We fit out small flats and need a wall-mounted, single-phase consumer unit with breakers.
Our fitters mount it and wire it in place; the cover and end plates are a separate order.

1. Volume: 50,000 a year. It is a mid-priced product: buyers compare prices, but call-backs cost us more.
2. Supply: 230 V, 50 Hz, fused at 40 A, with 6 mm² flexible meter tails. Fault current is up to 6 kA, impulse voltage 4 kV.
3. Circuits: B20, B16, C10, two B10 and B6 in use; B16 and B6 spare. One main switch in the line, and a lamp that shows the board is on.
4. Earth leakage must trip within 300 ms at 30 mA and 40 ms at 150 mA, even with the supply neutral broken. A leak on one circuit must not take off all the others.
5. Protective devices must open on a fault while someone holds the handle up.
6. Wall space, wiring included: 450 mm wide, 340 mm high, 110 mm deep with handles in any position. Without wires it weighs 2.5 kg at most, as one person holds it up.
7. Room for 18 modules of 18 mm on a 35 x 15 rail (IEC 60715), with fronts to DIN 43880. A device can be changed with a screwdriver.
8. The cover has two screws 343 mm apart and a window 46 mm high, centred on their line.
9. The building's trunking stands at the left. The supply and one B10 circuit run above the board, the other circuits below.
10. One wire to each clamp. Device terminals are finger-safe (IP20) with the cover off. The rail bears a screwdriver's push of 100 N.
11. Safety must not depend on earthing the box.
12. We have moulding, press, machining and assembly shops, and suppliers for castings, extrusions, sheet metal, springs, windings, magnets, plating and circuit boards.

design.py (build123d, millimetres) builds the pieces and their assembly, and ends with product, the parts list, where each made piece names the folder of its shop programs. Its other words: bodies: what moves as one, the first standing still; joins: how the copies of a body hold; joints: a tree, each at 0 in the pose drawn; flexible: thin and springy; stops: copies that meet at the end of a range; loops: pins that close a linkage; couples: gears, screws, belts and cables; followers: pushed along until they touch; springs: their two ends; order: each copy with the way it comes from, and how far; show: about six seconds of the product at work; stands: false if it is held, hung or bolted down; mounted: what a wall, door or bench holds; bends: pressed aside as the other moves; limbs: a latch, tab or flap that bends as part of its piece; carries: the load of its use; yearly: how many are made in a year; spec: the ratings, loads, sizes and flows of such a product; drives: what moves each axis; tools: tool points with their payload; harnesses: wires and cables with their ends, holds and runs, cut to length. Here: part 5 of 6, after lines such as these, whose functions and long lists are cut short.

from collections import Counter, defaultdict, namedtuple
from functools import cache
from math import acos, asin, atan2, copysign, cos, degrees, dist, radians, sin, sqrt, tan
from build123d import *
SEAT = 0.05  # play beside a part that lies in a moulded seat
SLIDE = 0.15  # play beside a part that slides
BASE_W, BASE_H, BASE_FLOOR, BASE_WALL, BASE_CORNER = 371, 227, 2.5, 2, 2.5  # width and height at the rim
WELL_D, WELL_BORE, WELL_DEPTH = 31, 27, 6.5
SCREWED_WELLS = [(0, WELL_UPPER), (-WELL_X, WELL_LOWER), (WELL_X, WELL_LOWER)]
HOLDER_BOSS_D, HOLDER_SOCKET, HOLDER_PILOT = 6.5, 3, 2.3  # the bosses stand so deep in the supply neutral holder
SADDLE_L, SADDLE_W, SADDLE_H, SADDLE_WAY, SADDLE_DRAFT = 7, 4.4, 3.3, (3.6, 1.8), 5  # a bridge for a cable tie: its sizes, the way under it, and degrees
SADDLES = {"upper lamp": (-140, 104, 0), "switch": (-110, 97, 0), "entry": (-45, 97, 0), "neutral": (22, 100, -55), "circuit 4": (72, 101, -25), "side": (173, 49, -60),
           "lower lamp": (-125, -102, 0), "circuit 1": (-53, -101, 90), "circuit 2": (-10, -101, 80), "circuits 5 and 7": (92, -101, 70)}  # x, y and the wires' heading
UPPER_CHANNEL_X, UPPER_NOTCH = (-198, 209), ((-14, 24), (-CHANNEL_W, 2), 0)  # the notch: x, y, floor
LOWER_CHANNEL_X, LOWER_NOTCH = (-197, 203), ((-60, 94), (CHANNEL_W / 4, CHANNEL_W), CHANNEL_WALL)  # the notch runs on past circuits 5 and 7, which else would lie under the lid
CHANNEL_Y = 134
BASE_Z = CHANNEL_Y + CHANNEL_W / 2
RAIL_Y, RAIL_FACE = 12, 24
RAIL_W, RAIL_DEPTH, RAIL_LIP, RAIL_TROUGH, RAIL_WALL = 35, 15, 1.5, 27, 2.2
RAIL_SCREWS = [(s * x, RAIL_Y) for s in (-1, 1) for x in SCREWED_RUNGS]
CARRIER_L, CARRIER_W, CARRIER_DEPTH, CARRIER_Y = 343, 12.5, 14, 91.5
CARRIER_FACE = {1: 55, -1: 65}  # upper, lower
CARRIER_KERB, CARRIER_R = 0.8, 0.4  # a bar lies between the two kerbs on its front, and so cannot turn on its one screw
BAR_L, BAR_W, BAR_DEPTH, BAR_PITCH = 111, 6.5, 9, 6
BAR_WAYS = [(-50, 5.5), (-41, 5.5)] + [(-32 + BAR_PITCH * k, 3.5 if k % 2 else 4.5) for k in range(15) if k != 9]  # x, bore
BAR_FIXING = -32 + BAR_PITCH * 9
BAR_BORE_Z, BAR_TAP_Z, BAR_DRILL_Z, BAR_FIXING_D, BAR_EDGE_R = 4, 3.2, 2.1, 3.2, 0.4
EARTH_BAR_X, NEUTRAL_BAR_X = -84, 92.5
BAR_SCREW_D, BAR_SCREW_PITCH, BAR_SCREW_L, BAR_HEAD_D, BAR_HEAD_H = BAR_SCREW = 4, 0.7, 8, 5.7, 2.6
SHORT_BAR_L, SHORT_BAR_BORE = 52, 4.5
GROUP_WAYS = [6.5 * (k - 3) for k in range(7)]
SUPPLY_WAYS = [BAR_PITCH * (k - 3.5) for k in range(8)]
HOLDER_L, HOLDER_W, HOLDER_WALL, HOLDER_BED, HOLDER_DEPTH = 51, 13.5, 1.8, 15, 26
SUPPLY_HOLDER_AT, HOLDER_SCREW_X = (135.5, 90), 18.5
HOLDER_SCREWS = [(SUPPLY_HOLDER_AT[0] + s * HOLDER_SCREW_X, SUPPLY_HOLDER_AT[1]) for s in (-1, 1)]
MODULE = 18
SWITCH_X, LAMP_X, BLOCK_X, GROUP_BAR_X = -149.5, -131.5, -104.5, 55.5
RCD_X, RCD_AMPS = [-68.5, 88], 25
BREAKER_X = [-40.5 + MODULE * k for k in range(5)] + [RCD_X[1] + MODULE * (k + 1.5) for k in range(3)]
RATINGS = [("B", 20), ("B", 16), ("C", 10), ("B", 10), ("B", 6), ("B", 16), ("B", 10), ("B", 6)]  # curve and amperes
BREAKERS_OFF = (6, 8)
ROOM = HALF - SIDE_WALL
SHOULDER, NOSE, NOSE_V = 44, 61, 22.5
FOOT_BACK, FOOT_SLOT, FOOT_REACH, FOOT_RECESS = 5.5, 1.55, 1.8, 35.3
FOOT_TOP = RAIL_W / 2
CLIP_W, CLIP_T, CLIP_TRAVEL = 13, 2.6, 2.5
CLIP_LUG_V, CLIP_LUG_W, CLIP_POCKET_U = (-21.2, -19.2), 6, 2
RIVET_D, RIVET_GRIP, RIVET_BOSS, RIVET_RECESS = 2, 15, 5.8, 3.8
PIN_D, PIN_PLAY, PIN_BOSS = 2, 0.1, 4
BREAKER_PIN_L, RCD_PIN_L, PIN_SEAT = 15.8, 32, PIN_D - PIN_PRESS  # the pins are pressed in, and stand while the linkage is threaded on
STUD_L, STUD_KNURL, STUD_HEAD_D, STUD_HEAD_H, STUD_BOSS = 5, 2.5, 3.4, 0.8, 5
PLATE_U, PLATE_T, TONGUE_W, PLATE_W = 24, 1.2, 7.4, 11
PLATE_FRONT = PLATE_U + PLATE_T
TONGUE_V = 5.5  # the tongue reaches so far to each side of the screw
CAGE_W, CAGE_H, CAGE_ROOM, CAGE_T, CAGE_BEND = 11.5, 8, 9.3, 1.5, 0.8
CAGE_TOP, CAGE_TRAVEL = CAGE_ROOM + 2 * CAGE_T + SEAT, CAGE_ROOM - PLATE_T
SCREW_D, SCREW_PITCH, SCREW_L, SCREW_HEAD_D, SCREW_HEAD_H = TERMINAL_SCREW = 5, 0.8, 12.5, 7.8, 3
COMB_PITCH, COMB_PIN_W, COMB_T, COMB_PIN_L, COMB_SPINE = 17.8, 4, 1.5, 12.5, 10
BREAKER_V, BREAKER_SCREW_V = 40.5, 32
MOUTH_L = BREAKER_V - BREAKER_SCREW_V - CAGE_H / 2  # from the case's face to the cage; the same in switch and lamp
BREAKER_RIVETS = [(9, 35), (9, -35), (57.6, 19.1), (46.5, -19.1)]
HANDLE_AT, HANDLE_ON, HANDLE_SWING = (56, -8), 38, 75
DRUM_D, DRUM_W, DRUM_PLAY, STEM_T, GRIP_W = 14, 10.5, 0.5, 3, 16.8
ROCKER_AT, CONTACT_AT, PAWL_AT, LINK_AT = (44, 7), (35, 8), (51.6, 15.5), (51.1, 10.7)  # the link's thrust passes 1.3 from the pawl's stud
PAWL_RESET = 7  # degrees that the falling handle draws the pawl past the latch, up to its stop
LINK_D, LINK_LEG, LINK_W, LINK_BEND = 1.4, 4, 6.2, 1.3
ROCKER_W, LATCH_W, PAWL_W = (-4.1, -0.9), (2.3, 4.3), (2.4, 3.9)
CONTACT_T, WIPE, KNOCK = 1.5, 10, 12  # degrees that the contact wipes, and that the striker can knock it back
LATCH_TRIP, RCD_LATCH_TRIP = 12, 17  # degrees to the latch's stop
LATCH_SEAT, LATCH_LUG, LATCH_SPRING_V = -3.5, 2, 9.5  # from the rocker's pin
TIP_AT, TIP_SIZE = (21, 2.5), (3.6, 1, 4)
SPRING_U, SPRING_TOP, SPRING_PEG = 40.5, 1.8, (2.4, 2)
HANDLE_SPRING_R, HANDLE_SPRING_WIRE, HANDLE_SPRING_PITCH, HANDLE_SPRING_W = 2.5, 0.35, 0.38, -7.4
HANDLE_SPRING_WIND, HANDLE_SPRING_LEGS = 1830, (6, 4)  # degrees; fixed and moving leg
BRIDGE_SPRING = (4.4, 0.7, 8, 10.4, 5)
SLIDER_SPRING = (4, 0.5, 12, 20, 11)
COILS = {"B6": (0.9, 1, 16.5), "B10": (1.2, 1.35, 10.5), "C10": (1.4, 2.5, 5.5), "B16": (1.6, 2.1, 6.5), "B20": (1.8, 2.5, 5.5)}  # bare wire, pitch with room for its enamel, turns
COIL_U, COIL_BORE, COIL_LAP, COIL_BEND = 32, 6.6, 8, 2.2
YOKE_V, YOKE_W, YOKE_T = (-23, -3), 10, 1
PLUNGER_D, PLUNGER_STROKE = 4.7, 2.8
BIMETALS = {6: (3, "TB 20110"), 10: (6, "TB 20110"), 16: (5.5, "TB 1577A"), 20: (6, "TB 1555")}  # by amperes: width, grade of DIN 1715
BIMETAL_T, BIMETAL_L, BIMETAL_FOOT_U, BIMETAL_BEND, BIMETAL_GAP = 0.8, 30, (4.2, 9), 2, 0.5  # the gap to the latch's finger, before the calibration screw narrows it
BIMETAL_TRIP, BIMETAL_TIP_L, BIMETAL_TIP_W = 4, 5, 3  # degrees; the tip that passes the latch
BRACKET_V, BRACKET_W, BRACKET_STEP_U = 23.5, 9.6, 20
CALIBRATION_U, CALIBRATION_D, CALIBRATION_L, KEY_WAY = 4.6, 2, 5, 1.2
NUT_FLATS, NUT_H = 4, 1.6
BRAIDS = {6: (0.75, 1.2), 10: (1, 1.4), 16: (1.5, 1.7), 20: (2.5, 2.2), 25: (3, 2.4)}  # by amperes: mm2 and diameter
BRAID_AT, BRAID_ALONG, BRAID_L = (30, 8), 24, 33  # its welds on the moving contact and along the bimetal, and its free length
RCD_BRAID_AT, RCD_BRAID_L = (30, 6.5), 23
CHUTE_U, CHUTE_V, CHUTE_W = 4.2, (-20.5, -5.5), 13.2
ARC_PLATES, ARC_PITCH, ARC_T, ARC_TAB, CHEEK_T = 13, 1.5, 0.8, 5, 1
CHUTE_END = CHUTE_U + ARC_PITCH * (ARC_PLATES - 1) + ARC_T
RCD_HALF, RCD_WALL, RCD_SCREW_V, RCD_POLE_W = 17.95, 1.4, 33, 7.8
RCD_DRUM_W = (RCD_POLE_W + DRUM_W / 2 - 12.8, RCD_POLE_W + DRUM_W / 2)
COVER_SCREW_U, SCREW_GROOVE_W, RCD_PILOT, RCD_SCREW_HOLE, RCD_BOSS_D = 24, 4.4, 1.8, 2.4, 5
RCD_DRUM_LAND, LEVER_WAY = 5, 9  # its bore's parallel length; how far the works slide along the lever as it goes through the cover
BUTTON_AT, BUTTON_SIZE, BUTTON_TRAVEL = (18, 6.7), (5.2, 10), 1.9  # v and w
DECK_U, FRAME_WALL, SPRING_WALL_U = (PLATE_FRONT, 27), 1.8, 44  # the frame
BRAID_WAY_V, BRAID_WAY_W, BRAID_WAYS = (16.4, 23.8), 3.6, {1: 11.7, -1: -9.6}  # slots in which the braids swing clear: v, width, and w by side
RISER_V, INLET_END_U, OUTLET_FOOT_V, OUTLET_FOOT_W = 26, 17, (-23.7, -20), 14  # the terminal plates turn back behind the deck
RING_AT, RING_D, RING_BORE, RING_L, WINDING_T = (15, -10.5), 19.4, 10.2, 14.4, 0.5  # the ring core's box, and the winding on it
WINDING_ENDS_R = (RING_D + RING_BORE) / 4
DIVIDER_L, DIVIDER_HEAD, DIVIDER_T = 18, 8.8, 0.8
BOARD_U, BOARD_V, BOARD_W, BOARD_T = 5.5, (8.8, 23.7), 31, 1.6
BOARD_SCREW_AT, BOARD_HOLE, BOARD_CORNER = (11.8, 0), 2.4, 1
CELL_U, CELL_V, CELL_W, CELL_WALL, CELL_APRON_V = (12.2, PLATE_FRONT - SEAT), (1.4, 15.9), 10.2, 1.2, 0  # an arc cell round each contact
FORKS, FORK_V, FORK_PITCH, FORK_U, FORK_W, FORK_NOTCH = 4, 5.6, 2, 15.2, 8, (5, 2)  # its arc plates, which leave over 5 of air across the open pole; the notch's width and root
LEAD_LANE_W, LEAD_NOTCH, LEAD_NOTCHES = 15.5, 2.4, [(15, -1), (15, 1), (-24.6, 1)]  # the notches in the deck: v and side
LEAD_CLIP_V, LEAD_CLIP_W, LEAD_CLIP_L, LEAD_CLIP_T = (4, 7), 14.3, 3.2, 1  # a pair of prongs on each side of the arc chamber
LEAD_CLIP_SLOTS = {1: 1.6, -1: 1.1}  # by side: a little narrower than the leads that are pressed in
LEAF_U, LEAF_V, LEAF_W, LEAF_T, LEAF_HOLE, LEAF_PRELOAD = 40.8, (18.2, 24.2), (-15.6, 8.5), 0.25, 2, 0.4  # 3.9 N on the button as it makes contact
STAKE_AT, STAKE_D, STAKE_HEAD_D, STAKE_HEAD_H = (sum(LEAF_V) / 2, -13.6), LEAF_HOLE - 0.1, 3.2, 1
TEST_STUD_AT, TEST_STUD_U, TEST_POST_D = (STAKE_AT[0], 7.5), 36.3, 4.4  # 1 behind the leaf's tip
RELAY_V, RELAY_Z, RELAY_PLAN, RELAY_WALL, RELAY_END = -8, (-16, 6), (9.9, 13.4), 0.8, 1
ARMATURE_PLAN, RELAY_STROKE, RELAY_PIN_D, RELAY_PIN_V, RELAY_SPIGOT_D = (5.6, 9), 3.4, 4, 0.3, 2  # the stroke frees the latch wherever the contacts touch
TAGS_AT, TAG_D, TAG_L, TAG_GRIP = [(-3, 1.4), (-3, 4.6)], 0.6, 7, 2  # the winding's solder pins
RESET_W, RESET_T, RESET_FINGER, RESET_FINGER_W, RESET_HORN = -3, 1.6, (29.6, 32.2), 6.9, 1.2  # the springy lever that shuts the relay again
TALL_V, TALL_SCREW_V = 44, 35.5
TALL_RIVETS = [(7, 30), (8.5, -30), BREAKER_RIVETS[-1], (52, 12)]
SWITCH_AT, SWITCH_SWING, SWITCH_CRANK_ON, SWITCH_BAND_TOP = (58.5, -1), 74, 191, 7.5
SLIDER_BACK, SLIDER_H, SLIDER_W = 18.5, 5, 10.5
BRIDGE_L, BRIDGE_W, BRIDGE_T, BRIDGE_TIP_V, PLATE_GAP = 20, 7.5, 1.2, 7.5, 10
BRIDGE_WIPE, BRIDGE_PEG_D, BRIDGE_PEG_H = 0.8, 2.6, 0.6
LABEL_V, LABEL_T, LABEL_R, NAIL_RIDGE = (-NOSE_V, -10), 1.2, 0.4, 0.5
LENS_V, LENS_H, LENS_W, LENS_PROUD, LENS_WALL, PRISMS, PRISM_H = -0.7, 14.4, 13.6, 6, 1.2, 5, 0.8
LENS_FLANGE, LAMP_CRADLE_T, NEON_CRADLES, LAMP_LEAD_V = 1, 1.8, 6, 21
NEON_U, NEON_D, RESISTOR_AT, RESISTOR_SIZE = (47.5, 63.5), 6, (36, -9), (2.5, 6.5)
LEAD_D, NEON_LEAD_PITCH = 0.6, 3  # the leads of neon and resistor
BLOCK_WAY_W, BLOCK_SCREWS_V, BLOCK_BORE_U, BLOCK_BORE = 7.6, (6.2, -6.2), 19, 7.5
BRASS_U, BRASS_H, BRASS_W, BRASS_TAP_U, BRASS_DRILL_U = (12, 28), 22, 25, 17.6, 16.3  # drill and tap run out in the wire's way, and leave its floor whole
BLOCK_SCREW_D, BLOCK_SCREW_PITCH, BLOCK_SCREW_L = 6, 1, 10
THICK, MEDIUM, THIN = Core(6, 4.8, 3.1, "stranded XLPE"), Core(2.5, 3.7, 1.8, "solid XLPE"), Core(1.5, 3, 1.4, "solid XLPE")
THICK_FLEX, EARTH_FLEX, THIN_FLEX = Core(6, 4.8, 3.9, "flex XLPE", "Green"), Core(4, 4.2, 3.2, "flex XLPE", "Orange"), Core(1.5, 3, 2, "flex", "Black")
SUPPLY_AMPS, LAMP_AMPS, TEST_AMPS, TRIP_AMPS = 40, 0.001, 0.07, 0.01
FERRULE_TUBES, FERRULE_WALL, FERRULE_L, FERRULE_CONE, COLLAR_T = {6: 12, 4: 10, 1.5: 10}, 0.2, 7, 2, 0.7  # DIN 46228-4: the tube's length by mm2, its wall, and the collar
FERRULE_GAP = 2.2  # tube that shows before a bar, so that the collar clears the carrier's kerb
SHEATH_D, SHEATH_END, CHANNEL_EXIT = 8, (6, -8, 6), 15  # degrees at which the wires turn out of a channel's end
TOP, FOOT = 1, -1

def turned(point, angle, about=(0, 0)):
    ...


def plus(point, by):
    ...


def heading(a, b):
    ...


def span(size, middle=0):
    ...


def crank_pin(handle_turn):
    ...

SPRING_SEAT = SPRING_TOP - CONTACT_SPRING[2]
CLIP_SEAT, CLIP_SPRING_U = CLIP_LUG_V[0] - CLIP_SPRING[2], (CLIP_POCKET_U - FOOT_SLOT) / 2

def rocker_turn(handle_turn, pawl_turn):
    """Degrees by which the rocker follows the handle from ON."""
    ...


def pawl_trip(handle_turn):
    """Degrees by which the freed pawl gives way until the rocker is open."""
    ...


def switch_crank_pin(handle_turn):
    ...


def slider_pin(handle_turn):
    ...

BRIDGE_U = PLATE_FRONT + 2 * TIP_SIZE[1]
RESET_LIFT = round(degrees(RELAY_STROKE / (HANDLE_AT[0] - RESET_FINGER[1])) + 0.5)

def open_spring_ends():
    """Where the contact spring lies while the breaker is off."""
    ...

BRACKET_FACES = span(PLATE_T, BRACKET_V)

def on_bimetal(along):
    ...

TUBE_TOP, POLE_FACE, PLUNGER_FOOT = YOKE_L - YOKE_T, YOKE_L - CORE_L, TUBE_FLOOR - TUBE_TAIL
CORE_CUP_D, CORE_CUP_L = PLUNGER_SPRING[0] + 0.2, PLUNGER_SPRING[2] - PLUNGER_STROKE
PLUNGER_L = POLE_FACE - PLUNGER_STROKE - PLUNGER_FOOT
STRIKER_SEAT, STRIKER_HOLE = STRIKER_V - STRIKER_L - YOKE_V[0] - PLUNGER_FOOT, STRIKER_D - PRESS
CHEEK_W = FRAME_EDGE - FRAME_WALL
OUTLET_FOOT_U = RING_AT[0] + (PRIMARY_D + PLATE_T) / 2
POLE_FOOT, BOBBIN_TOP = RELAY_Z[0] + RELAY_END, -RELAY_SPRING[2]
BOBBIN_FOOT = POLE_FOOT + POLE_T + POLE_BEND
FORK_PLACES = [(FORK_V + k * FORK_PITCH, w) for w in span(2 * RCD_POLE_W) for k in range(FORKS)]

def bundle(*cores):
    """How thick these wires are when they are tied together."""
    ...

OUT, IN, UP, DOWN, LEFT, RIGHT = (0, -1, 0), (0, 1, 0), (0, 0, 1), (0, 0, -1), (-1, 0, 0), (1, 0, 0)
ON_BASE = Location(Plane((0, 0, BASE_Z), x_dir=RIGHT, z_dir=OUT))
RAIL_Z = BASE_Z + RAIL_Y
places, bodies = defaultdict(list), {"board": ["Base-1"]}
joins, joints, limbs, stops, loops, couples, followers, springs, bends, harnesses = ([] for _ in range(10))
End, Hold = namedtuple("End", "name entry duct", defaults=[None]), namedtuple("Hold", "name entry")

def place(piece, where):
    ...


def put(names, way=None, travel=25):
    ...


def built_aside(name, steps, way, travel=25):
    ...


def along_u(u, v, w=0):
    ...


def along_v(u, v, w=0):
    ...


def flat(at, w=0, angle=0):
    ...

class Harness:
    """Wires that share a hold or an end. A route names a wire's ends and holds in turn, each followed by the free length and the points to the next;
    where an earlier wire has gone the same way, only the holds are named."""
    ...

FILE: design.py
class Device:
    """One unit on the rail. Its pieces, joints and leads are given in u, v, w."""

    def __init__(self, name, x, off=False):
        self.name, self.x = name, x
        self.handle_turn, self.pawl_turn = (-HANDLE_SWING, PAWL_RESET) if off else (0, 0)
        self.frame = Location(Plane((x, -RAIL_FACE, RAIL_Z), x_dir=OUT, z_dir=LEFT))
        self.steps, self.releases, self.hammers, self.cages = [], [], [], {}

    def add(self, piece, where=Location()):
        return place(piece, self.frame * where)

    def point(self, u, v, w=0):
        return [self.x - w, -RAIL_FACE - u, RAIL_Z + v]

    @staticmethod
    def way(u, v, w=0):
        return [-w, -u, v]

    def body(self, part):
        return f"{self.name} {part}" if part else "board"

    def joint(self, part, members, kind, at, axis=LEFT, on=None, ends=None, **more):
        """ends: the two copies that meet at each end of the range."""
        name = self.body(part)
        bodies[name] = members
        joints.append({"name": name, "type": kind, "on": self.body(on), "moves": name, "at": self.point(*at), "axis": axis, **({"range": sorted(ends)} if ends else {}), **more})
        stops.extend({"joint": name, "at": end, "between": pair} for end, pair in (ends or {}).items() if pair)

    def spring(self, piece, part_a, a, part_b, b):
        name = self.add(piece, Location(Plane(a, z_dir=Vector(b) - Vector(a))))
        springs.append({"copy": name, "from": [self.body(part_a), self.point(*a)], "to": [self.body(part_b), self.point(*b)]})
        return name

    def points(self, *line):
        return [self.point(*at) for at in line]

    def end(self, name, on, by, at, out, **more):
        return End(name, {"on": on, "by": by, "at": self.point(*at), "out": list(Vector(self.way(*out)).normalized()), **more})

    def braid(self, name, amps, pole, side, at, out, *route):
        """Bare strand of 0.05 wires, welded flat on that side of a moving contact, close to its stud, where it moves least."""
        (mm2, d), (contact, w, turn, lift) = BRAIDS[amps], self.contacts[pole]
        weld = turned(turned(at, lift, CONTACT_AT), turn, ROCKER_AT)
        start = self.end("contact", contact, "weld", (*weld, w + side * (CONTACT_T + d) / 2), turned(out, turn + lift))
        Harness(self.body(name), "@" + self.body("rocker set")).cable(f"flex bare copper strand {mm2} mm2, 125 C, orange", d, start, *route, dressed=False, amps=amps)

    def terminal(self, v, grips, w=0):
        """Cage and screw on a tongue, closed on a conductor of that thickness."""
        cage = self.add("Cage", Pos(PLATE_U - grips, v, w))
        self.cages[TOP if v > 0 else FOOT, w] = cage, v
        screw = self.add("RCD terminal screw" if w else "Terminal screw", along_u(PLATE_FRONT + SCREW_L, v, w) * Rot(0, 0, 25 * len(places["Cage"])))
        if not grips:
            self.joint("terminal screw", [screw], "hinge", (PLATE_FRONT + SCREW_L, v), OUT, ends={0: None, round(360 * CAGE_TRAVEL / SCREW_PITCH): None})
            self.joint("cage", [cage], "slide", (PLATE_U, v), IN)
            couples.append({"follows": self.body("cage"), "drive": self.body("terminal screw"), "ratio": SCREW_PITCH / 360, "between": [cage, screw]})
        return [put(cage, UP if v > 0 else DOWN, 12), put(screw, OUT, 16)]

    def plate(self, v, w=0, piece="Terminal plate"):
        return self.add(piece, Pos(PLATE_U, v, w) * Rot(180 if v > 0 else 0, 0, 0))

    def rail_clip(self, stop, piece):
        self.clip = self.add(piece)
        self.joint("clip", [self.clip], "slide", (-FOOT_SLOT - CLIP_T / 2, -25), DOWN, ends={0: [self.clip, "Rail-1"], CLIP_TRAVEL: [self.clip, stop]})
        joins.append([self.clip, "Rail-1", "snap"])  # a sliding catch on a coil spring
        return self.spring("Clip spring", None, (CLIP_SPRING_U, CLIP_SEAT, 0), "clip", (CLIP_SPRING_U, CLIP_LUG_V[0], 0))

    def pushed_in_clip(self, foot, piece="Rail clip"):
        stop = self.add("Clip stop")
        spring = self.rail_clip(stop, piece)
        joins.append([stop, foot, "snap"])
        return [put(self.clip, DOWN, 30), put(spring, DOWN), put(stop, DOWN)]

    def close(self, case, lid, rivets, clip="Rail clip"):
        spring = self.rail_clip(case, clip)
        return [put(self.clip, LEFT), put(spring, LEFT), put(self.add(lid), LEFT), put([self.add("Rivet", flat(at, RIVET_GRIP / 2)) for at in rivets], LEFT)]

    def solenoid(self):
        """Yoke, tube, sprung plunger, pole core and striker; the coil is there before them."""
        yoke, tube = (self.add(piece, along_v(COIL_U, YOKE_V[0])) for piece in ("Yoke", "Coil tube"))
        foot, pole = YOKE_V[0] + PLUNGER_FOOT, YOKE_V[0] + POLE_FACE
        plunger, core, striker = (self.add(piece, along_v(COIL_U, v)) for piece, v in (("Plunger", foot), ("Pole core", pole), ("Striker", foot + STRIKER_SEAT)))
        self.releases.append(striker)
        self.hammers.append(striker)
        spring = self.spring("Plunger spring", "plunger", (COIL_U, foot + PLUNGER_L, 0), None, (COIL_U, pole + CORE_CUP_L, 0))
        self.joint("plunger", [plunger, striker], "slide", (COIL_U, foot + PLUNGER_L / 2), UP, ends={0: [plunger, tube], PLUNGER_STROKE: [plunger, core]})
        joins.extend([[core, yoke, "press"], [striker, plunger, "press"]])
        return [put(yoke, RIGHT), put(tube, DOWN), put(plunger, UP), put(spring, UP), put(core, UP), put(striker, UP)]

    def mechanism(self, handle, stop, poles, rocker_piece, latch_piece, contact_piece, latch_trip):
        """Handle, link, pawl, latch, rocker and contacts; the latch lies at the first pole."""
        handle_turn, pawl_turn = self.handle_turn, self.pawl_turn
        w, turn = poles[0], rocker_turn(handle_turn, pawl_turn)
        lift, struck = WIPE if handle_turn else 0, {self.body("plunger"): PLUNGER_STROKE} if self.hammers else {}

        def carried(at):
            return turned(at, turn, ROCKER_AT)

        rocker, latch = self.add(rocker_piece, flat(ROCKER_AT, w, turn)), self.add(latch_piece, flat(ROCKER_AT, w, turn))
        pawl = self.add("Pawl", flat(carried(PAWL_AT), w + PAWL_W[0], turn + pawl_turn))
        crank, eye = crank_pin(handle_turn), carried(turned(LINK_AT, pawl_turn, PAWL_AT))
        link = self.add("Link", flat(crank, w + LINK_W, heading(crank, eye)))
        studs = [self.add("Stud", flat(carried(PAWL_AT), w + PAWL_W[1] + PIN_PLAY))]
        group = [put(rocker), put(pawl, LEFT), put(studs[0], LEFT)]
        self.joint("handle", handle, "hinge", (*HANDLE_AT, w), ends={-HANDLE_SWING - handle_turn: stop, -handle_turn: stop}, after={self.body("pawl"): PAWL_RESET - pawl_turn})
        self.joint("link", [link], "hinge", (*crank, w + LINK_W - 2), on="handle")
        self.joint("rocker", [rocker], "hinge", (*ROCKER_AT, w))
        loops.append({"between": [self.body("link"), self.body("pawl")], "at": self.point(*eye, w + sum(PAWL_W) / 2), "axis": LEFT})
        self.joint("latch", [latch], "hinge", (*ROCKER_AT, w + sum(LATCH_W) / 2), on="rocker", ends={-latch_trip: [latch, rocker], 0: [latch, pawl]})
        followers.append({"joint": self.body("latch"), "between": [latch, *self.releases, pawl], "toward": 1})
        self.joint("pawl", [pawl], "hinge", (*carried(PAWL_AT), w + sum(PAWL_W) / 2), on="rocker", ends={pawl_trip(0) - pawl_turn: None, PAWL_RESET - pawl_turn: [pawl, rocker]},
                   after={**struck, self.body("handle"): -handle_turn}, holds_by="load")  # the contact spring drives it round once the latch lets go
        self.contacts, contact_springs = [], []
        for k, (pole, tip) in enumerate(zip(poles, self.tips)):
            part, side = f"contact {k + 1}", -1 if k else 1
            contact = self.add(contact_piece, flat(carried(CONTACT_AT), pole, turn + lift))
            studs.append(self.add("Stud", flat(carried(CONTACT_AT), pole - side * ROCKER_W[1]) * Rot(180 * k, 0, 0)))
            group += [put(contact, self.way(0, 0, side)), put(studs[-1], self.way(0, 0, side))]
            self.joint(part, [contact], "hinge", (*carried(CONTACT_AT), pole), on="rocker", ends={-lift - (KNOCK if self.hammers else WIPE / 2): None, WIPE - lift: [contact, rocker]})
            followers.append({"joint": self.body(part), "between": [contact, tip, *self.hammers], "toward": 1})
            seat, top = open_spring_ends() if handle_turn else ((SPRING_U, SPRING_SEAT), (SPRING_U, SPRING_TOP))
            contact_springs.append(self.spring("Open contact spring" if handle_turn else "Contact spring", None, (*seat, pole), part, (*top, pole)))
            self.contacts.append((contact, pole, turn, lift))
        bodies[self.body("rocker")] += studs
        joins.extend([stud, rocker, "press"] for stud in studs)  # pressed in hot
        seat, lug = ((*carried(plus(ROCKER_AT, (u, LATCH_SPRING_V))), w + sum(LATCH_W) / 2) for u in (LATCH_SEAT, LATCH_LUG))
        latch_spring = self.spring("Latch spring", "latch", seat, "rocker", lug)
        return group, [put(latch, LEFT), put(latch_spring, LEFT)], contact_springs, link

    def handle_spring(self, drum_side):
        w, wind = drum_side + DRUM_W / 2 + HANDLE_SPRING_W, HANDLE_SPRING_WIND + self.handle_turn
        spring = self.add("Open handle spring" if self.handle_turn else "Handle spring", flat(HANDLE_AT, w, 180))
        fixed, moving = (-HANDLE_SPRING_R, HANDLE_SPRING_LEGS[0]), turned((HANDLE_SPRING_R, HANDLE_SPRING_LEGS[1]), 180 + wind)
        springs.append({"copy": spring, "from": ["board", self.point(*plus(HANDLE_AT, fixed), w)],
                        "to": [self.body("handle"), self.point(*plus(HANDLE_AT, moving), w + HANDLE_SPRING_PITCH * wind / 360)]})
        return spring

    def fixed_contact(self, piece, where=Location()):
        contact, tip = self.add(piece, where), self.add("Contact tip", along_v(*TIP_AT, where.position.Z))
        joins.append([tip, contact, "solder"])  # resistance brazed
        return contact, tip


def breaker(number, grips):
    unit, (curve, amps) = Device(f"breaker {number}", BREAKER_X[number - 1], number in BREAKERS_OFF), RATINGS[number - 1]
    case = unit.add("Breaker case")
    pins = [unit.add("Pivot pin", flat(at, -BREAKER_PIN_L / 2)) for at in (HANDLE_AT, ROCKER_AT)]
    joins.extend([pin, case, "press"] for pin in pins)

    fixed, tip = unit.fixed_contact("Fixed contact")
    unit.tips, plate = [tip], unit.plate(-BREAKER_SCREW_V)
    _, pitch, turns = COILS[f"{curve}{amps}"]
    coil = unit.add(f"Coil {curve}{amps}", along_v(COIL_U, (sum(YOKE_V) - pitch * turns) / 2) * Rot(0, 0, -90))
    magnetic = [put(fixed), put(tip, UP), put(coil, OUT), put(plate, IN), *unit.solenoid(), *unit.terminal(-BREAKER_SCREW_V, COMB_T)]

    bracket, blade, guide = (unit.add(piece) for piece in ("Bimetal bracket", f"Bimetal {amps}A", "Arc guide"))
    calibration = unit.add("Calibration screw", along_v(CALIBRATION_U, BRACKET_FACES[1] + CALIBRATION_L))
    nut = unit.add("Calibration nut", along_v(CALIBRATION_U, BREAKER_SCREW_V - TONGUE_V - NUT_H) * Rot(0, 0, 30))
    thermal = [put(bracket), put(blade, DOWN), put(guide, DOWN), *unit.terminal(BREAKER_SCREW_V, grips)]
    joins.extend([*pair, "solder"] for pair in ((coil, fixed), (coil, plate), (blade, bracket), (guide, blade)))  # resistance brazed
    joins.append([calibration, nut, "glue"])  # turned once to set the trip, then locked with lacquer
    root = on_bimetal(BIMETAL_T)
    limbs.append({"name": unit.body("bimetal"), "of": blade, "box": [[root[0], 0, -ROOM], [SHOULDER, BRACKET_V, ROOM]], "at": unit.point(*root), "axis": LEFT, "range": [0, BIMETAL_TRIP]})  # heat bows it over its whole length
    unit.releases.append(unit.body("bimetal"))

    cheeks = [unit.add("Chute cheek", Pos((CHUTE_U + CHUTE_END) / 2, sum(CHUTE_V) / 2, s * (SEAT - ROOM)) * Rot(90 - 90 * s, 0, 0)) for s in (1, -1)]
    plates = [unit.add("Arc plate", Pos(CHUTE_U + k * ARC_PITCH, CHUTE_V[0], 0) * Rot(0, 90, 0)) for k in range(ARC_PLATES)]
    joins.extend([arc_plate, cheek, "press"] for arc_plate in plates for cheek in cheeks)  # a push fit for handling; the case then shuts the chute in

    handle = [unit.add("Breaker handle", flat(HANDLE_AT, 0, unit.handle_turn)), unit.add("Breaker grip", flat(HANDLE_AT, 0, HANDLE_ON + unit.handle_turn))]
    joins.append([*handle[::-1], "snap"])
    rocker, latch, contact_springs, link = unit.mechanism(handle, [handle[0], case], [0], "Rocker", "Latch", "Moving contact", LATCH_TRIP)
    loop = [(25, 10, -4.5), (20, 13.5, -6), (20.5, 18.5, -6), (26, 21, -5.5)] if number in BREAKERS_OFF else [(24.5, 5.5, -4.5), (20, 10, -6), (21, 16.5, -6), (27, 20, -5.5)]
    unit.braid("braid", amps, 0, -1, BRAID_AT, (-1, -0.8, -0.5), BRAID_L, *unit.points(*loop),  # a free loop along the case's side, clear of the arc
               unit.end("bimetal", unit.body("bimetal"), "weld", (*plus(on_bimetal(BRAID_ALONG), (0, (BIMETAL_T + BRAIDS[amps][1]) / 2)), 1 - BIMETALS[amps][0] / 2), (-1, 1, -1)))
    unit.steps = [put(case), put(pins, LEFT),
                  *built_aside(unit.body("magnetic release"), magnetic, LEFT), *built_aside(unit.body("thermal release"), thermal, LEFT),
                  *built_aside(unit.body("adjuster"), [put(nut), put(calibration, UP)], LEFT),
                  *built_aside(unit.body("arc chute"), [put(cheeks[0]), put(plates, LEFT), put(cheeks[1], LEFT)], LEFT),
                  *built_aside(unit.body("rocker set"), rocker, LEFT), *latch, put(contact_springs, LEFT), put(unit.handle_spring(-DRUM_W / 2), LEFT), put(handle[0], LEFT), put(link, LEFT),
                  *unit.close(case, "Breaker lid", BREAKER_RIVETS), put(handle[1], unit.way(*turned((1, 0), HANDLE_ON + unit.handle_turn)), 10)]
    return unit


def rcd_leads(unit, board, chamber, winding, tag, outlet, leaf, stud, neutral_contact, works_done):
    """The board joins the sensing winding to the relay, each by a twisted pair. The test circuit lies wholly on the load side of the contacts:
    from the line's outlet through the board's resistor, the leaf and the stud to the neutral's fixed contact, so that its current passes the core once.
    The ends in front of the deck are made before the works go into the cover, and their leads laid in the deck's notches."""
    lane, behind_deck = LEAD_LANE_W, DECK_U[0] - 4
    (leaf_notch, _), (stud_notch, _), (relay_notch, _) = LEAD_NOTCHES
    clip_u = {s: CELL_U[0] - slot / 2 - SLIDE for s, slot in LEAD_CLIP_SLOTS.items()}
    clips = {s: Hold("clip", {"by": chamber, "at": unit.point(u, sum(LEAD_CLIP_V) / 2, s * LEAD_CLIP_W), "along": UP}) for s, u in clip_u.items()}
    pads = {ref: End(ref, {"board": board, "ref": ref}) for ref in ("J1", "J2", "J3", "L1")}

    tags = [(COIL_U + x, RELAY_V + BOBBIN_FOOT + TAG_GRIP - TAG_L + TAG_D / 2, RCD_POLE_W - y) for x, y in TAGS_AT]
    coil = unit.end("relay", tag, "solder", [sum(pair) / 2 for pair in zip(*tags)], (1, 0, 0), pins=dict(zip("12", unit.points(*tags))), after=works_done)
    u, w = turned((WINDING_ENDS_R, 0), 135)
    sensing = unit.end("winding", winding, "lead", (RING_AT[0] + u, RING_AT[1] + RING_L / 2 + WINDING_T, w), (0, 1, 1))
    trip = Harness(unit.body("trip leads"), board)
    trip.wire("COIL", "AWG30 PTFE 600 V black", TRIP_AMPS, coil, 58,
              *unit.points((34, -25.6, 5.5), (34, -25.6, lane), (behind_deck, relay_notch, lane), (behind_deck, -17, 15), (clip_u[1], -5, 14.5)),
              clips[1], 18, *unit.points((13, 13, 14.8), (12, 19, 14)), pads["L1"], cover="twisted")
    trip.wire("STORE", "AWG30 PTFE 600 V red", TRIP_AMPS, coil, clips[1], pads["L1"])
    trip.wire("A", "AWG30 PTFE 600 V white", TRIP_AMPS, sensing, 14, *unit.points((10, -0.5, 11), (10.5, 1, LEAD_CLIP_W)), clips[1], 9, *unit.points((11, 11, 13.6)), pads["J1"], cover="twisted")
    trip.wire("B", "AWG30 PTFE 600 V yellow", TRIP_AMPS, sensing, clips[1], pads["J1"])

    def test_lead(name, net, colour, *route):
        Harness(unit.body(f"{name} lead"), board).wire(net, f"AWG22 PTFE 600 V {colour}", TEST_AMPS, *route)

    test_lead("outlet", "OUTLET", "brown", unit.end("outlet", outlet, "weld", (OUTLET_FOOT_U - PLATE_T, sum(OUTLET_FOOT_V) / 2, -14.8), (-0.2, 1, 0)),
              27, *unit.points((clip_u[-1], -2, -LEAD_CLIP_W)), clips[-1], 7, *unit.points((11, 10.2, -13.7)), pads["J2"])
    test_lead("leaf", "LEAF", "white", unit.end("leaf", leaf, "weld", (LEAF_U + 0.7, LEAF_V[0] + 0.8, -15), (1, -1.5, 0), after=works_done),
              40, *unit.points((41, 13.3, -15), (30, leaf_notch, -lane), (19, leaf_notch, -lane), (13, 21, -13.5)), pads["J3"])
    test_lead("stud", "N-TEST", "blue", unit.end("stud", stud, "weld", (TEST_STUD_U + STUD_HEAD_H / 2, *plus(TEST_STUD_AT, turned((STUD_HEAD_D / 2, 0), 45))), (0, 1, 1), after=works_done),
              42, *unit.points((36, 24, 14.5), (35, 20, lane), (31, stud_notch, lane), (behind_deck, stud_notch, lane), (behind_deck, -0.5, 15)),
              unit.end("contact", neutral_contact, "weld", (behind_deck, TIP_AT[1] - 1.5 * PLATE_T, MODULE / 2), (0, -0.2, 1)))


def relay(unit):
    """The polarised relay, built and set as a unit, and its reset lever."""
    at, axis = along_v(COIL_U, RELAY_V, RCD_POLE_W), (COIL_U, RELAY_V, RCD_POLE_W)
    case, lid, yoke, pole, magnet, bobbin, winding, armature, pin = (unit.add(f"Relay {part}", at) for part in ("case", "lid", "yoke", "pole", "magnet", "bobbin", "winding", "armature", "pin"))
    tags = [unit.add("Solder pin", at * Pos(*tag, BOBBIN_FOOT + TAG_GRIP - TAG_L)) for tag in TAGS_AT]
    spring = unit.spring("Relay spring", None, (COIL_U, RELAY_V + BOBBIN_TOP, RCD_POLE_W), "armature", axis)
    lever = unit.add("Reset lever", flat(HANDLE_AT))
    unit.releases.append(pin)
    unit.joint("armature", [armature, pin], "slide", axis, UP, ends={0: [armature, yoke], RELAY_STROKE: [armature, case]}, holds_by="load")  # the magnet holds it shut against its spring
    unit.joint("reset lever", [lever], "hinge", (*HANDLE_AT, (RESET_W - CHEEK_W) / 2), ends={-RESET_LIFT: None, 0: [lever, pin]})
    followers.append({"joint": unit.body("reset lever"), "between": [lever, pin], "toward": 1})
    joins.extend([[pin, armature, "press"], *([tag, bobbin, "press"] for tag in tags), [winding, bobbin, "glue"], [pole, yoke, "glue"], *([magnet, leg, "glue"] for leg in (yoke, pole)), [lid, case, "glue"]])
    coil = built_aside(unit.body("relay coil"), [put(bobbin), put(tags, DOWN), {"put": [winding], "in_place": "wound"}], UP)
    return lever, tags, [put(case), *built_aside(unit.body("relay armature"), [put(armature), put(pin, UP)], DOWN, 30),
                   *built_aside(unit.body("relay magnet"), [put(yoke), put(pole, RIGHT), *coil, put(magnet, IN), put(spring, UP)], DOWN), put(lid, DOWN)]


def rcd(number):
    """Built face down in its cover. The base comes last, so that braids and leads are welded and soldered in the open."""
    unit = Device(f"rcd {number}", RCD_X[number - 1])
    base, frame, side_plate, cover = (unit.add(f"RCD {part}") for part in ("base", "frame", "side plate", "cover"))
    core, winding = (unit.add(piece, along_v(*RING_AT)) for piece in ("Ring core", "Sensing winding"))
    divider = unit.add("Core divider", Pos(RING_AT[0], RING_AT[1] - RING_L / 2 - WINDING_T, -DIVIDER_T / 2))
    cups = [unit.add("Core cup", along_v(*RING_AT) * Rot(turn, 0, 0)) for turn in (180, 0)]
    joins.extend([winding, other, "glue"] for other in (*cups, divider))  # held by the impregnating varnish
    path, inlets, unit.tips = [put(cups[0]), put(core, UP), put(cups[1], UP), {"put": [winding], "in_place": "wound"}, put(divider, DOWN)], [], []
    metal = {}
    for s, pole, grips in ((1, "neutral", THICK.copper), (-1, "line", COMB_T)):
        primary = unit.add("Primary", Pos(RING_AT[0], 0, 0) * Rot(0, 90 - 90 * s, 0))
        fixed, tip = unit.fixed_contact("RCD fixed contact", along_v(0, TIP_AT[1] - PLATE_T, s * RCD_POLE_W))
        inlet, outlet = (unit.add(f"RCD {end} plate", Pos(0, 0, s * MODULE / 2)) for end in ("inlet", "outlet"))
        unit.tips.append(tip)
        metal[pole] = {"inlet": inlet, "contact": fixed, "outlet": outlet}
        joins.extend([primary, end, "solder"] for end in (fixed, outlet))  # resistance brazed
        path += [put(primary, UP, 30), *built_aside(unit.body(f"{pole} contact"), [put(fixed), put(tip, UP)], UP), put(outlet, OUT), *unit.terminal(-RCD_SCREW_V, grips, s * MODULE / 2)]
        inlets += built_aside(unit.body(f"{pole} terminal"), [put(inlet), *unit.terminal(RCD_SCREW_V, THICK.copper, s * MODULE / 2)], IN, 30)
    board, board_screw = unit.add("Trip board", along_u(BOARD_U, sum(BOARD_V) / 2)), unit.add("Board screw", along_u(BOARD_U, *BOARD_SCREW_AT) * Rot(180, 0, 0))
    forks = [unit.add("RCD arc plate", along_v(FORK_U, v - ARC_T / 2, w) * Rot(0, 0, -90)) for v, w in FORK_PLACES]
    chamber = unit.add("RCD arc chamber")
    cells = built_aside(unit.body("arc chamber"), [put(chamber), put(forks, OUT)], IN, 30)

    reset, tags, release = relay(unit)
    lever = unit.add("RCD lever", flat(HANDLE_AT, 0, HANDLE_ON))
    rocker, latch, contact_springs, link = unit.mechanism([lever], [lever, cover], [RCD_POLE_W, -RCD_POLE_W], "RCD rocker", "RCD latch", "RCD moving contact", RCD_LATCH_TRIP)
    handle_pin, rocker_pin = (unit.add("RCD pin", flat(at, -RCD_PIN_L / 2)) for at in (HANDLE_AT, ROCKER_AT))
    leaf, stud, button = unit.add("Test leaf", along_u(LEAF_U, *STAKE_AT)), unit.add("Stud", along_u(TEST_STUD_U, *TEST_STUD_AT)), unit.add("Test button")
    unit.joint("test button", [button], "slide", (NOSE, *BUTTON_AT), IN, ends={0: [button, cover], BUTTON_TRAVEL: [button, frame]})
    bends.extend([[leaf, button], [reset, bodies[unit.body("rocker")][0]]])
    joins.extend([[frame, leaf, "stake"], [stud, frame, "press"], *([pin, cheek, "press"] for pin in (handle_pin, rocker_pin) for cheek in (frame, side_plate))])
    for k, (pole, (s, w)) in enumerate(zip(metal, BRAID_WAYS.items())):  # each braid bows through its slot, and is welded under the inlet's leg from the open back
        weld = (INLET_END_U + 1, RISER_V - (PLATE_T + BRAIDS[RCD_AMPS][1]) / 2, s * MODULE / 2)
        unit.braid(f"{pole} braid", RCD_AMPS, k, s, RCD_BRAID_AT, (0.3, 1, s * 0.2), RCD_BRAID_L, *unit.points((30.5, 14, w), (sum(DECK_U) / 2, 20, w)),
                   unit.end("inlet", metal[pole]["inlet"], "weld", weld, (1, -0.4, (w - weld[2]) / 6), after="@" + unit.body(f"{pole} terminal")))
    rcd_leads(unit, board, chamber, winding, tags[0], metal["line"]["outlet"], leaf, stud, metal["neutral"]["contact"], side_plate)
    works = [put(frame), put(stud, OUT), put(leaf, OUT), *built_aside(unit.body("relay"), release, LEFT), put(reset, OUT, 40), put(handle_pin, LEFT, 40),
             *built_aside(unit.body("rocker set"), rocker, OUT, 50), put(rocker_pin, LEFT, 40), *latch, put(contact_springs[0], LEFT), put(contact_springs[1], RIGHT),
             put(unit.handle_spring(RCD_DRUM_W[0]), LEFT), put(lever, LEFT), put(link, LEFT), put(side_plate, LEFT)]
    slid_in = {"put": ["@" + unit.body("works")], "path": [unit.way(*turned((-LEVER_WAY, 0), HANDLE_ON)), unit.way(-50, 0)]}
    screws = [unit.add("Cover screw", along_u(COVER_SCREW_U, s * RCD_SCREW_V) * Rot(180, 0, 0)) for s in (1, -1)]
    unit.steps = [put(cover), put(button, IN, 45), {"group": unit.body("works"), "steps": works}, slid_in, *inlets, *built_aside(unit.body("current path"), path, IN, 30),
                  *cells, put(board, IN), put(board_screw, IN), put(base, IN, 45), put(screws, IN, 50), *unit.pushed_in_clip(base)]
    return unit

def main_switch():
    unit = Device("main switch", SWITCH_X)
    case, pin, v = unit.add("Switch case"), unit.add("Pivot pin", flat(SWITCH_AT, -BREAKER_PIN_L / 2)), SWITCH_AT[1]
    unit.steps = [put(case), put(pin, LEFT)]
    joins.append([pin, case, "press"])
    for s, end in ((1, "Upper"), (-1, "Lower")):
        plate, tip = unit.plate(s * TALL_SCREW_V, piece=f"{end} switch plate"), unit.add("Contact tip", along_u(PLATE_FRONT, v + s * BRIDGE_TIP_V))
        joins.append([tip, plate, "solder"])  # resistance brazed
        unit.steps += built_aside(unit.body(f"{end.lower()} terminal"), [put(plate), put(tip, OUT), *unit.terminal(s * TALL_SCREW_V, THICK_FLEX.copper)], LEFT)
    crank, eye = switch_crank_pin(0), slider_pin(0)
    handle, link = unit.add("Switch handle", flat(SWITCH_AT, 0, SWITCH_SWING / 2)), unit.add("Link", flat(crank, LINK_W, heading(crank, eye)))
    slider, bridge = unit.add("Slider", flat(eye)), unit.add("Bridge", along_u(BRIDGE_U, v))
    unit.joint("handle", [handle], "hinge", SWITCH_AT, ends={-SWITCH_SWING: [handle, case], 0: [handle, case]})
    unit.joint("link", [link], "hinge", (*crank, LINK_W - 2), on="handle")
    unit.joint("slider", [slider], "slide", eye, OUT)
    loops.append({"between": [unit.body("link"), unit.body("slider")], "at": unit.point(*eye, LINK_W - 3), "axis": LEFT})
    moving_tips = [unit.add("Contact tip", along_u(BRIDGE_U - TIP_SIZE[1], at)) for at in span(2 * BRIDGE_TIP_V, v)]
    joins.extend([one, bridge, "solder"] for one in moving_tips)  # resistance brazed
    unit.joint("bridge", [bridge, *moving_tips], "slide", (BRIDGE_U, v), IN, on="slider", ends={-0.2: None, BRIDGE_WIPE: [bridge, slider]})
    followers.append({"joint": unit.body("bridge"), "between": [moving_tips[0], tip], "toward": 1})
    back = BRIDGE_U + BRIDGE_T
    pressure = unit.spring("Bridge spring", "bridge", (back, v, 0), "slider", (back + BRIDGE_SPRING[2], v, 0))
    opening = unit.spring("Slider spring", None, (SLIDER_BACK - SLIDER_SPRING[2], v, 0), "slider", (SLIDER_BACK, v, 0))
    tipped = [{"group": unit.body("bridge"), "steps": [put(bridge), put(moving_tips, IN)]}, {"put": ["@" + unit.body("bridge")], "path": [unit.way(1, 0), unit.way(0, 20)]}]
    unit.steps += [*built_aside(unit.body("slider set"), [put(slider), *tipped, put(pressure, UP)], LEFT), put(opening, LEFT), put(handle, LEFT), put(link, LEFT),
                   put(unit.add("Label window", Pos(NOSE, sum(LABEL_V) / 2, 0)), LEFT), *unit.close(case, "Switch lid", TALL_RIVETS, "Long clip")]
    return unit


def lamp():
    unit = Device("lamp", LAMP_X)
    case = unit.add("Lamp case")
    unit.steps, plates = [put(case)], {}
    for s, end in ((TOP, "upper"), (FOOT, "lower")):
        plate = unit.plate(s * TALL_SCREW_V)
        plates[s] = unit.end("plate", plate, "weld", (PLATE_FRONT, s * LAMP_LEAD_V, 0), (1, -s / 2, 0))
        unit.steps += built_aside(unit.body(f"{end} terminal"), [put(plate), *unit.terminal(s * TALL_SCREW_V, THIN.copper)], LEFT)
    neon, resistor = unit.add("Neon lamp", along_u(NEON_U[0], LENS_V)), unit.add("Lamp resistor", along_v(*RESISTOR_AT))
    lens = unit.add("Lens", along_u(NOSE, LENS_V))
    joins.append([neon, case, "glue"])  # soft silicone
    u, (low, high) = RESISTOR_AT[0], span(RESISTOR_SIZE[1], RESISTOR_AT[1])
    bulb = [unit.end("neon", neon, "lead", (NEON_U[0], v, 0), (-1, 0, 0)) for v in span(NEON_LEAD_PITCH, LENS_V)]
    for name, *route in (("line", unit.end("resistor", resistor, "lead", (u, low, 0), (0, -1, 0)), 15, unit.point(u, low - 5), plates[FOOT]),
                         ("neon", bulb[0], 13, unit.point(u, LENS_V - NEON_LEAD_PITCH / 2), unit.end("resistor", resistor, "weld", (u, high, 0), (0, 1, 0))),
                         ("neutral", bulb[1], 31, unit.point(u + 4, LENS_V + 4), unit.point(u - 4, LAMP_LEAD_V - 3.5), plates[TOP])):
        Harness(unit.body(f"{name} lead"), "@" + unit.body("light")).cable("bare tinned lead AWG22, grey", LEAD_D, *route, amps=LAMP_AMPS)  # the parts' own leads
    unit.steps += [put(resistor, LEFT), *built_aside(unit.body("light"), [put(lens), put(neon, IN)], LEFT), *unit.close(case, "Lamp lid", TALL_RIVETS, "Long clip")]
    return unit


BLOCK_WIRES = {(1, TOP): THICK, (-1, TOP): THICK, (1, FOOT): THIN, (-1, FOOT): THICK_FLEX}  # by way (1 is left) and end


def line_block():
    unit = Device("line block", BLOCK_X)
    foot, unit.brass, hood = (unit.add(piece) for piece in ("Block foot", "Block brass", "Block hood"))
    screws = [unit.add("Block screw", along_u(BLOCK_BORE_U + screw_rest(BLOCK_BORE, core) + BLOCK_SCREW_L, end * BLOCK_SCREWS_V[0], s * BLOCK_WAY_W)) for (s, end), core in BLOCK_WIRES.items()]
    joins.append([foot, hood, "snap"])
    unit.steps = [put(hood), put(unit.brass, IN, 35), put(foot, IN), put(screws, OUT), *unit.pushed_in_clip(foot, "Block clip")]
    return unit


def screw_rest(hole, core):
    """How far in front of its hole's axis a screw's tip stands on a wire's copper, or in an empty way."""
    return core.copper - hole / 2 if core else -0.4


class Bar:
    """A brass bar with its screws, each down on the wire in its way; being tight, they have no joints"""

    def __init__(self, name, piece, where, ways, wires, screw="Bar screw"):
        self.name, self.where, self.ways, self.wires = name, where, ways, wires
        self.copy = place(piece, where)
        self.screws = [place(screw, where * Pos(x, 0, BAR_BORE_Z + screw_rest(d, wires.get(k)) + BAR_SCREW_L) * Rot(0, 0, 35 * k)) for k, (x, d) in enumerate(ways)]

    def point(self, way, across):
        """On the axis of the wire that lies in that way."""
        x, d = self.ways[way]
        return (self.where * Pos(x, across, BAR_BORE_Z - (d - self.wires[way].copper) / 2)).position


CIRCUITS = {1: MEDIUM, 2: MEDIUM, 3: THIN, 4: THIN, 5: THIN_FLEX, 7: MEDIUM}

base, rail = place("Base", ON_BASE), place("Rail", ON_BASE * Pos(0, RAIL_Y, 0))
rail_screws = [place("Rail screw", ON_BASE * Pos(*at, RAIL_FACE - RAIL_DEPTH - BASE_FLOOR) * Rot(180, 0, 0)) for at in RAIL_SCREWS]
wall_screws = [place("Wall screw", ON_BASE * Pos(*at, BASE_FLOOR)) for at in SCREWED_WELLS]
caps = [place("Cap", ON_BASE * Pos(*at, BASE_FLOOR)) for at in SCREWED_WELLS]
channels = [place(f"{name} channel", ON_BASE * Pos(0, s * CHANNEL_Y, 0)) for name, s in (("Upper", 1), ("Lower", -1))]
carriers = [place(f"{name} carrier", ON_BASE * Pos(0, s * CARRIER_Y, CARRIER_FACE[s])) for name, s in (("Upper", 1), ("Lower", -1))]
joins += [[one, base, "snap"] for one in caps + carriers]

switch_unit, lamp_unit, block_unit = main_switch(), lamp(), line_block()
breakers = [breaker(number, CIRCUITS[number].copper if number in CIRCUITS else 0) for number in range(1, len(BREAKER_X) + 1)]
rcds = [rcd(1), rcd(2)]

earth_bar = Bar("earth bar", "Long bar", ON_BASE * Pos(EARTH_BAR_X, -CARRIER_Y, CARRIER_FACE[-1]), BAR_WAYS, {0: THICK_FLEX, 2: EARTH_FLEX, 3: CIRCUITS[2], 5: CIRCUITS[3], 7: CIRCUITS[5]})
neutral_bar = Bar("neutral bar", "Long bar", ON_BASE * Pos(NEUTRAL_BAR_X, -CARRIER_Y, CARRIER_FACE[-1]) * Rot(0, 0, 180), BAR_WAYS,
                  {0: THICK, 3: CIRCUITS[1], 5: CIRCUITS[2], 7: CIRCUITS[4], 9: CIRCUITS[3], 12: CIRCUITS[5], 14: CIRCUITS[3]})
bar_fixings = [place("Bar fixing screw", bar.where * Pos(BAR_FIXING, 0, BAR_DEPTH)) for bar in (earth_bar, neutral_bar)]
group_seat, supply_seat = ON_BASE * Pos(GROUP_BAR_X, RAIL_Y, RAIL_FACE) * Rot(0, 0, 90), ON_BASE * Pos(*SUPPLY_HOLDER_AT, WELL_DEPTH)
group_holder, supply_holder = place("Group holder", group_seat), place("Supply holder", supply_seat)
group_bar = Bar("group bar", "Group bar", group_seat * Pos(0, 0, HOLDER_BED), [(x, SHORT_BAR_BORE) for x in GROUP_WAYS], {0: THICK, 1: CIRCUITS[7]}, "Yellow bar screw")
supply_bar = Bar("supply bar", "Supply bar", supply_seat * Pos(0, 0, HOLDER_BED), [(x, SHORT_BAR_BORE) for x in SUPPLY_WAYS], {0: THICK_FLEX, 2: THICK, 3: THICK, 4: THIN}, "Yellow bar screw")
holder_screws = [place("Holder screw", ON_BASE * Pos(*at, WELL_DEPTH + HOLDER_SOCKET + HOLDER_WALL)) for at in HOLDER_SCREWS]
joins += [[group_bar.copy, group_holder, "press"], [supply_bar.copy, supply_holder, "press"], [group_holder, rail, "snap"]]

comb_steps = []
for size, first, fed in (("Long", rcds[0], breakers[:5]), ("Short", rcds[1], breakers[5:])):
    middle = Device("comb", (first.x + MODULE / 2 + fed[-1].x) / 2)
    bar, sleeve = middle.add(f"{size} comb"), middle.add(f"{size} sleeve")
    joins.append([sleeve, bar, "clamp"])  # the comb itself is held by the cages that clamp its pins, which have no join
    comb_steps += built_aside(f"{size.lower()} comb", [put(bar), put(sleeve, RIGHT, 120)], DOWN, 15)

group_unit = Device("group neutral block", GROUP_BAR_X)
group_unit.steps = [put(group_holder), put(group_bar.copy, UP, 60), put(group_bar.screws, OUT)]


def clipped_on(unit):
    """Hung on the upper lip and swung in until the clip snaps."""
    return [{"group": unit.name, "steps": unit.steps},
            {"put": ["@" + unit.name], "path": [[0, -0.5, FOOT_REACH + 0.6], [0, -80, 0]], "turn": {"at": unit.point(0, FOOT_TOP), "axis": LEFT, "angle": 10}}]


order = [put(base), put(rail, OUT, 80), put(rail_screws, IN), put(supply_holder, OUT, 80), put(holder_screws, OUT, 80), put(supply_bar.copy, LEFT, 60), put(supply_bar.screws, OUT),
         *(step for unit in [switch_unit, lamp_unit, block_unit, rcds[0], *breakers[:5], group_unit, rcds[1], *breakers[5:]] for step in clipped_on(unit)),
         *comb_steps, put(wall_screws, OUT, 40), put(caps, OUT), put(channels, OUT, 80),
         *built_aside("bar carrier", [put(carriers[1]), put([earth_bar.copy, neutral_bar.copy], OUT), put(bar_fixings + earth_bar.screws + neutral_bar.screws, OUT)], OUT, 40)]


# ================================================================ Wiring
# One supply: 230 V, 50 Hz, fused at 40 A before the meter. The wires to the meter and to the house go on at the channels' left ends.
#   net            from                 to                                   amperes   mm2
#   L, N, PE       meter                main switch, supply bar, earth bar   40        6, with ferrules
#   L-SW           main switch          line block                           40        6, with ferrules
#   L-SW, N        block, supply bar    top of each RCD                      25        6
#   L-SW, N        block, supply bar    lamp                                 0.001     1.5: it cannot overload them, and they bear what the fuse lets through
#   N-G1, N-G2     foot of each RCD     long neutral bar, bar on the rail    25        6; each RCD's line goes on to its breakers by a comb
#   L-C1 to L-C5   breakers 1 to 5      house, and back as N-G1              rating    2.5 behind B20 and B16, else 1.5
#   L-C7           breaker 7            house, and back as N-G2              10        2.5
#   PE             earth bar            house                                -         as its line; 4 for circuits 1, 4 and 7 together (IEC 60364-5-54)
# Each clamp takes one wire. Every wire that leaves the base passes a channel's notch and lies below its rim, so that the lid can close.

MARKER, markers = "marker", []


def clamped(name, on, core, mouth, out, room=0, stand_off=FERRULE_GAP):
    """A wire's end in a screw clamp. mouth: where its copper enters; room: how far its insulation lies behind that axis; stand_off: from there to a ferrule's collar."""
    mouth, out = Vector(mouth), Vector(out)
    if not core.ferrule:
        return End(name, {"on": on, "by": "screw", "at": list(mouth + Vector(IN) * room), "out": list(out)})
    ferrule = place(f"{core.ferrule} ferrule", Location(Plane(mouth + out * stand_off, z_dir=out)))
    order.append(put(ferrule, out, FERRULE_TUBES[core.mm2]))
    return End(name, {"on": on, "by": "ferrule", "drawn": ferrule, "at": list(mouth + out * (stand_off + FERRULE_L)), "out": list(out)})


def in_cage(unit, end, core, w=0):
    """end: TOP or FOOT. Plain insulation enters the case; a ferrule's collar stands on it."""
    cage, v = unit.cages[end, w]
    mouth = unit.point(PLATE_U - core.copper / 2, v + end * CAGE_H / 2, w)
    return clamped(unit.name, cage, core, mouth, unit.way(0, end), (core.d - core.copper) / 2, MOUTH_L)


def in_block(way, end):
    """The insulation, or a ferrule's collar, lies within the hood"""
    core = BLOCK_WIRES[way, end]
    at = (BLOCK_BORE_U - (BLOCK_BORE - core.d) / 2, end * BRASS_H / 2, way * BLOCK_WAY_W)
    return block_unit.end(block_unit.name, block_unit.brass, "ferrule" if core.ferrule else "screw", at, (0, end, 0))


def in_bar(bar, way):
    side, core = -1 if bar in (neutral_bar, supply_bar) else 1, bar.wires[way]
    middle, mouth = bar.point(way, 0), bar.point(way, side * BAR_W / (4 if bar is group_bar else 2))  # beside the fifth breaker the bend starts right at the bar
    over_kerb = BAR_BORE_Z - (bar.ways[way][1] - core.copper + core.d) / 2 - CARRIER_KERB  # thick insulation rides up on the kerb
    stand_off = (HOLDER_W - BAR_W) / 2 if bar is supply_bar else FERRULE_GAP
    return clamped(f"{bar.name} {way + 1}", bar.copy, core, mouth, (mouth - middle).normalized(), min(over_kerb, 0), stand_off)


def outside(name, side, y, z):
    """Where a wire leaves the upper (TOP) or lower (FOOT) channel for the building's trunking."""
    channel, x = (channels[0], UPPER_CHANNEL_X[0]) if side == TOP else (channels[1], LOWER_CHANNEL_X[0])
    return End(name, {"by": "open", "at": [x, y, z], "out": on_wall(-side * CHANNEL_EXIT)}, channel)


def on_wall(angle):
    return [cos(radians(angle)), 0, sin(radians(angle))]


def saddle(name, *cores):
    x, y, angle = SADDLES[name]
    return Hold(f"{name} saddle", {"tie": base, "at": [x, -BASE_FLOOR - SADDLE_H - bundle(*cores) / 2, BASE_Z + y], "along": on_wall(angle)})


def tie(piece, where, at):
    name = place(piece, where)
    return Hold(name.lower().replace("-", " "), {"by": name, "at": list(at), "along": RIGHT, "after": name})


def tied(holds):
    return {"put": [hold.entry["by"] for hold in holds], "in_place": "tied"}
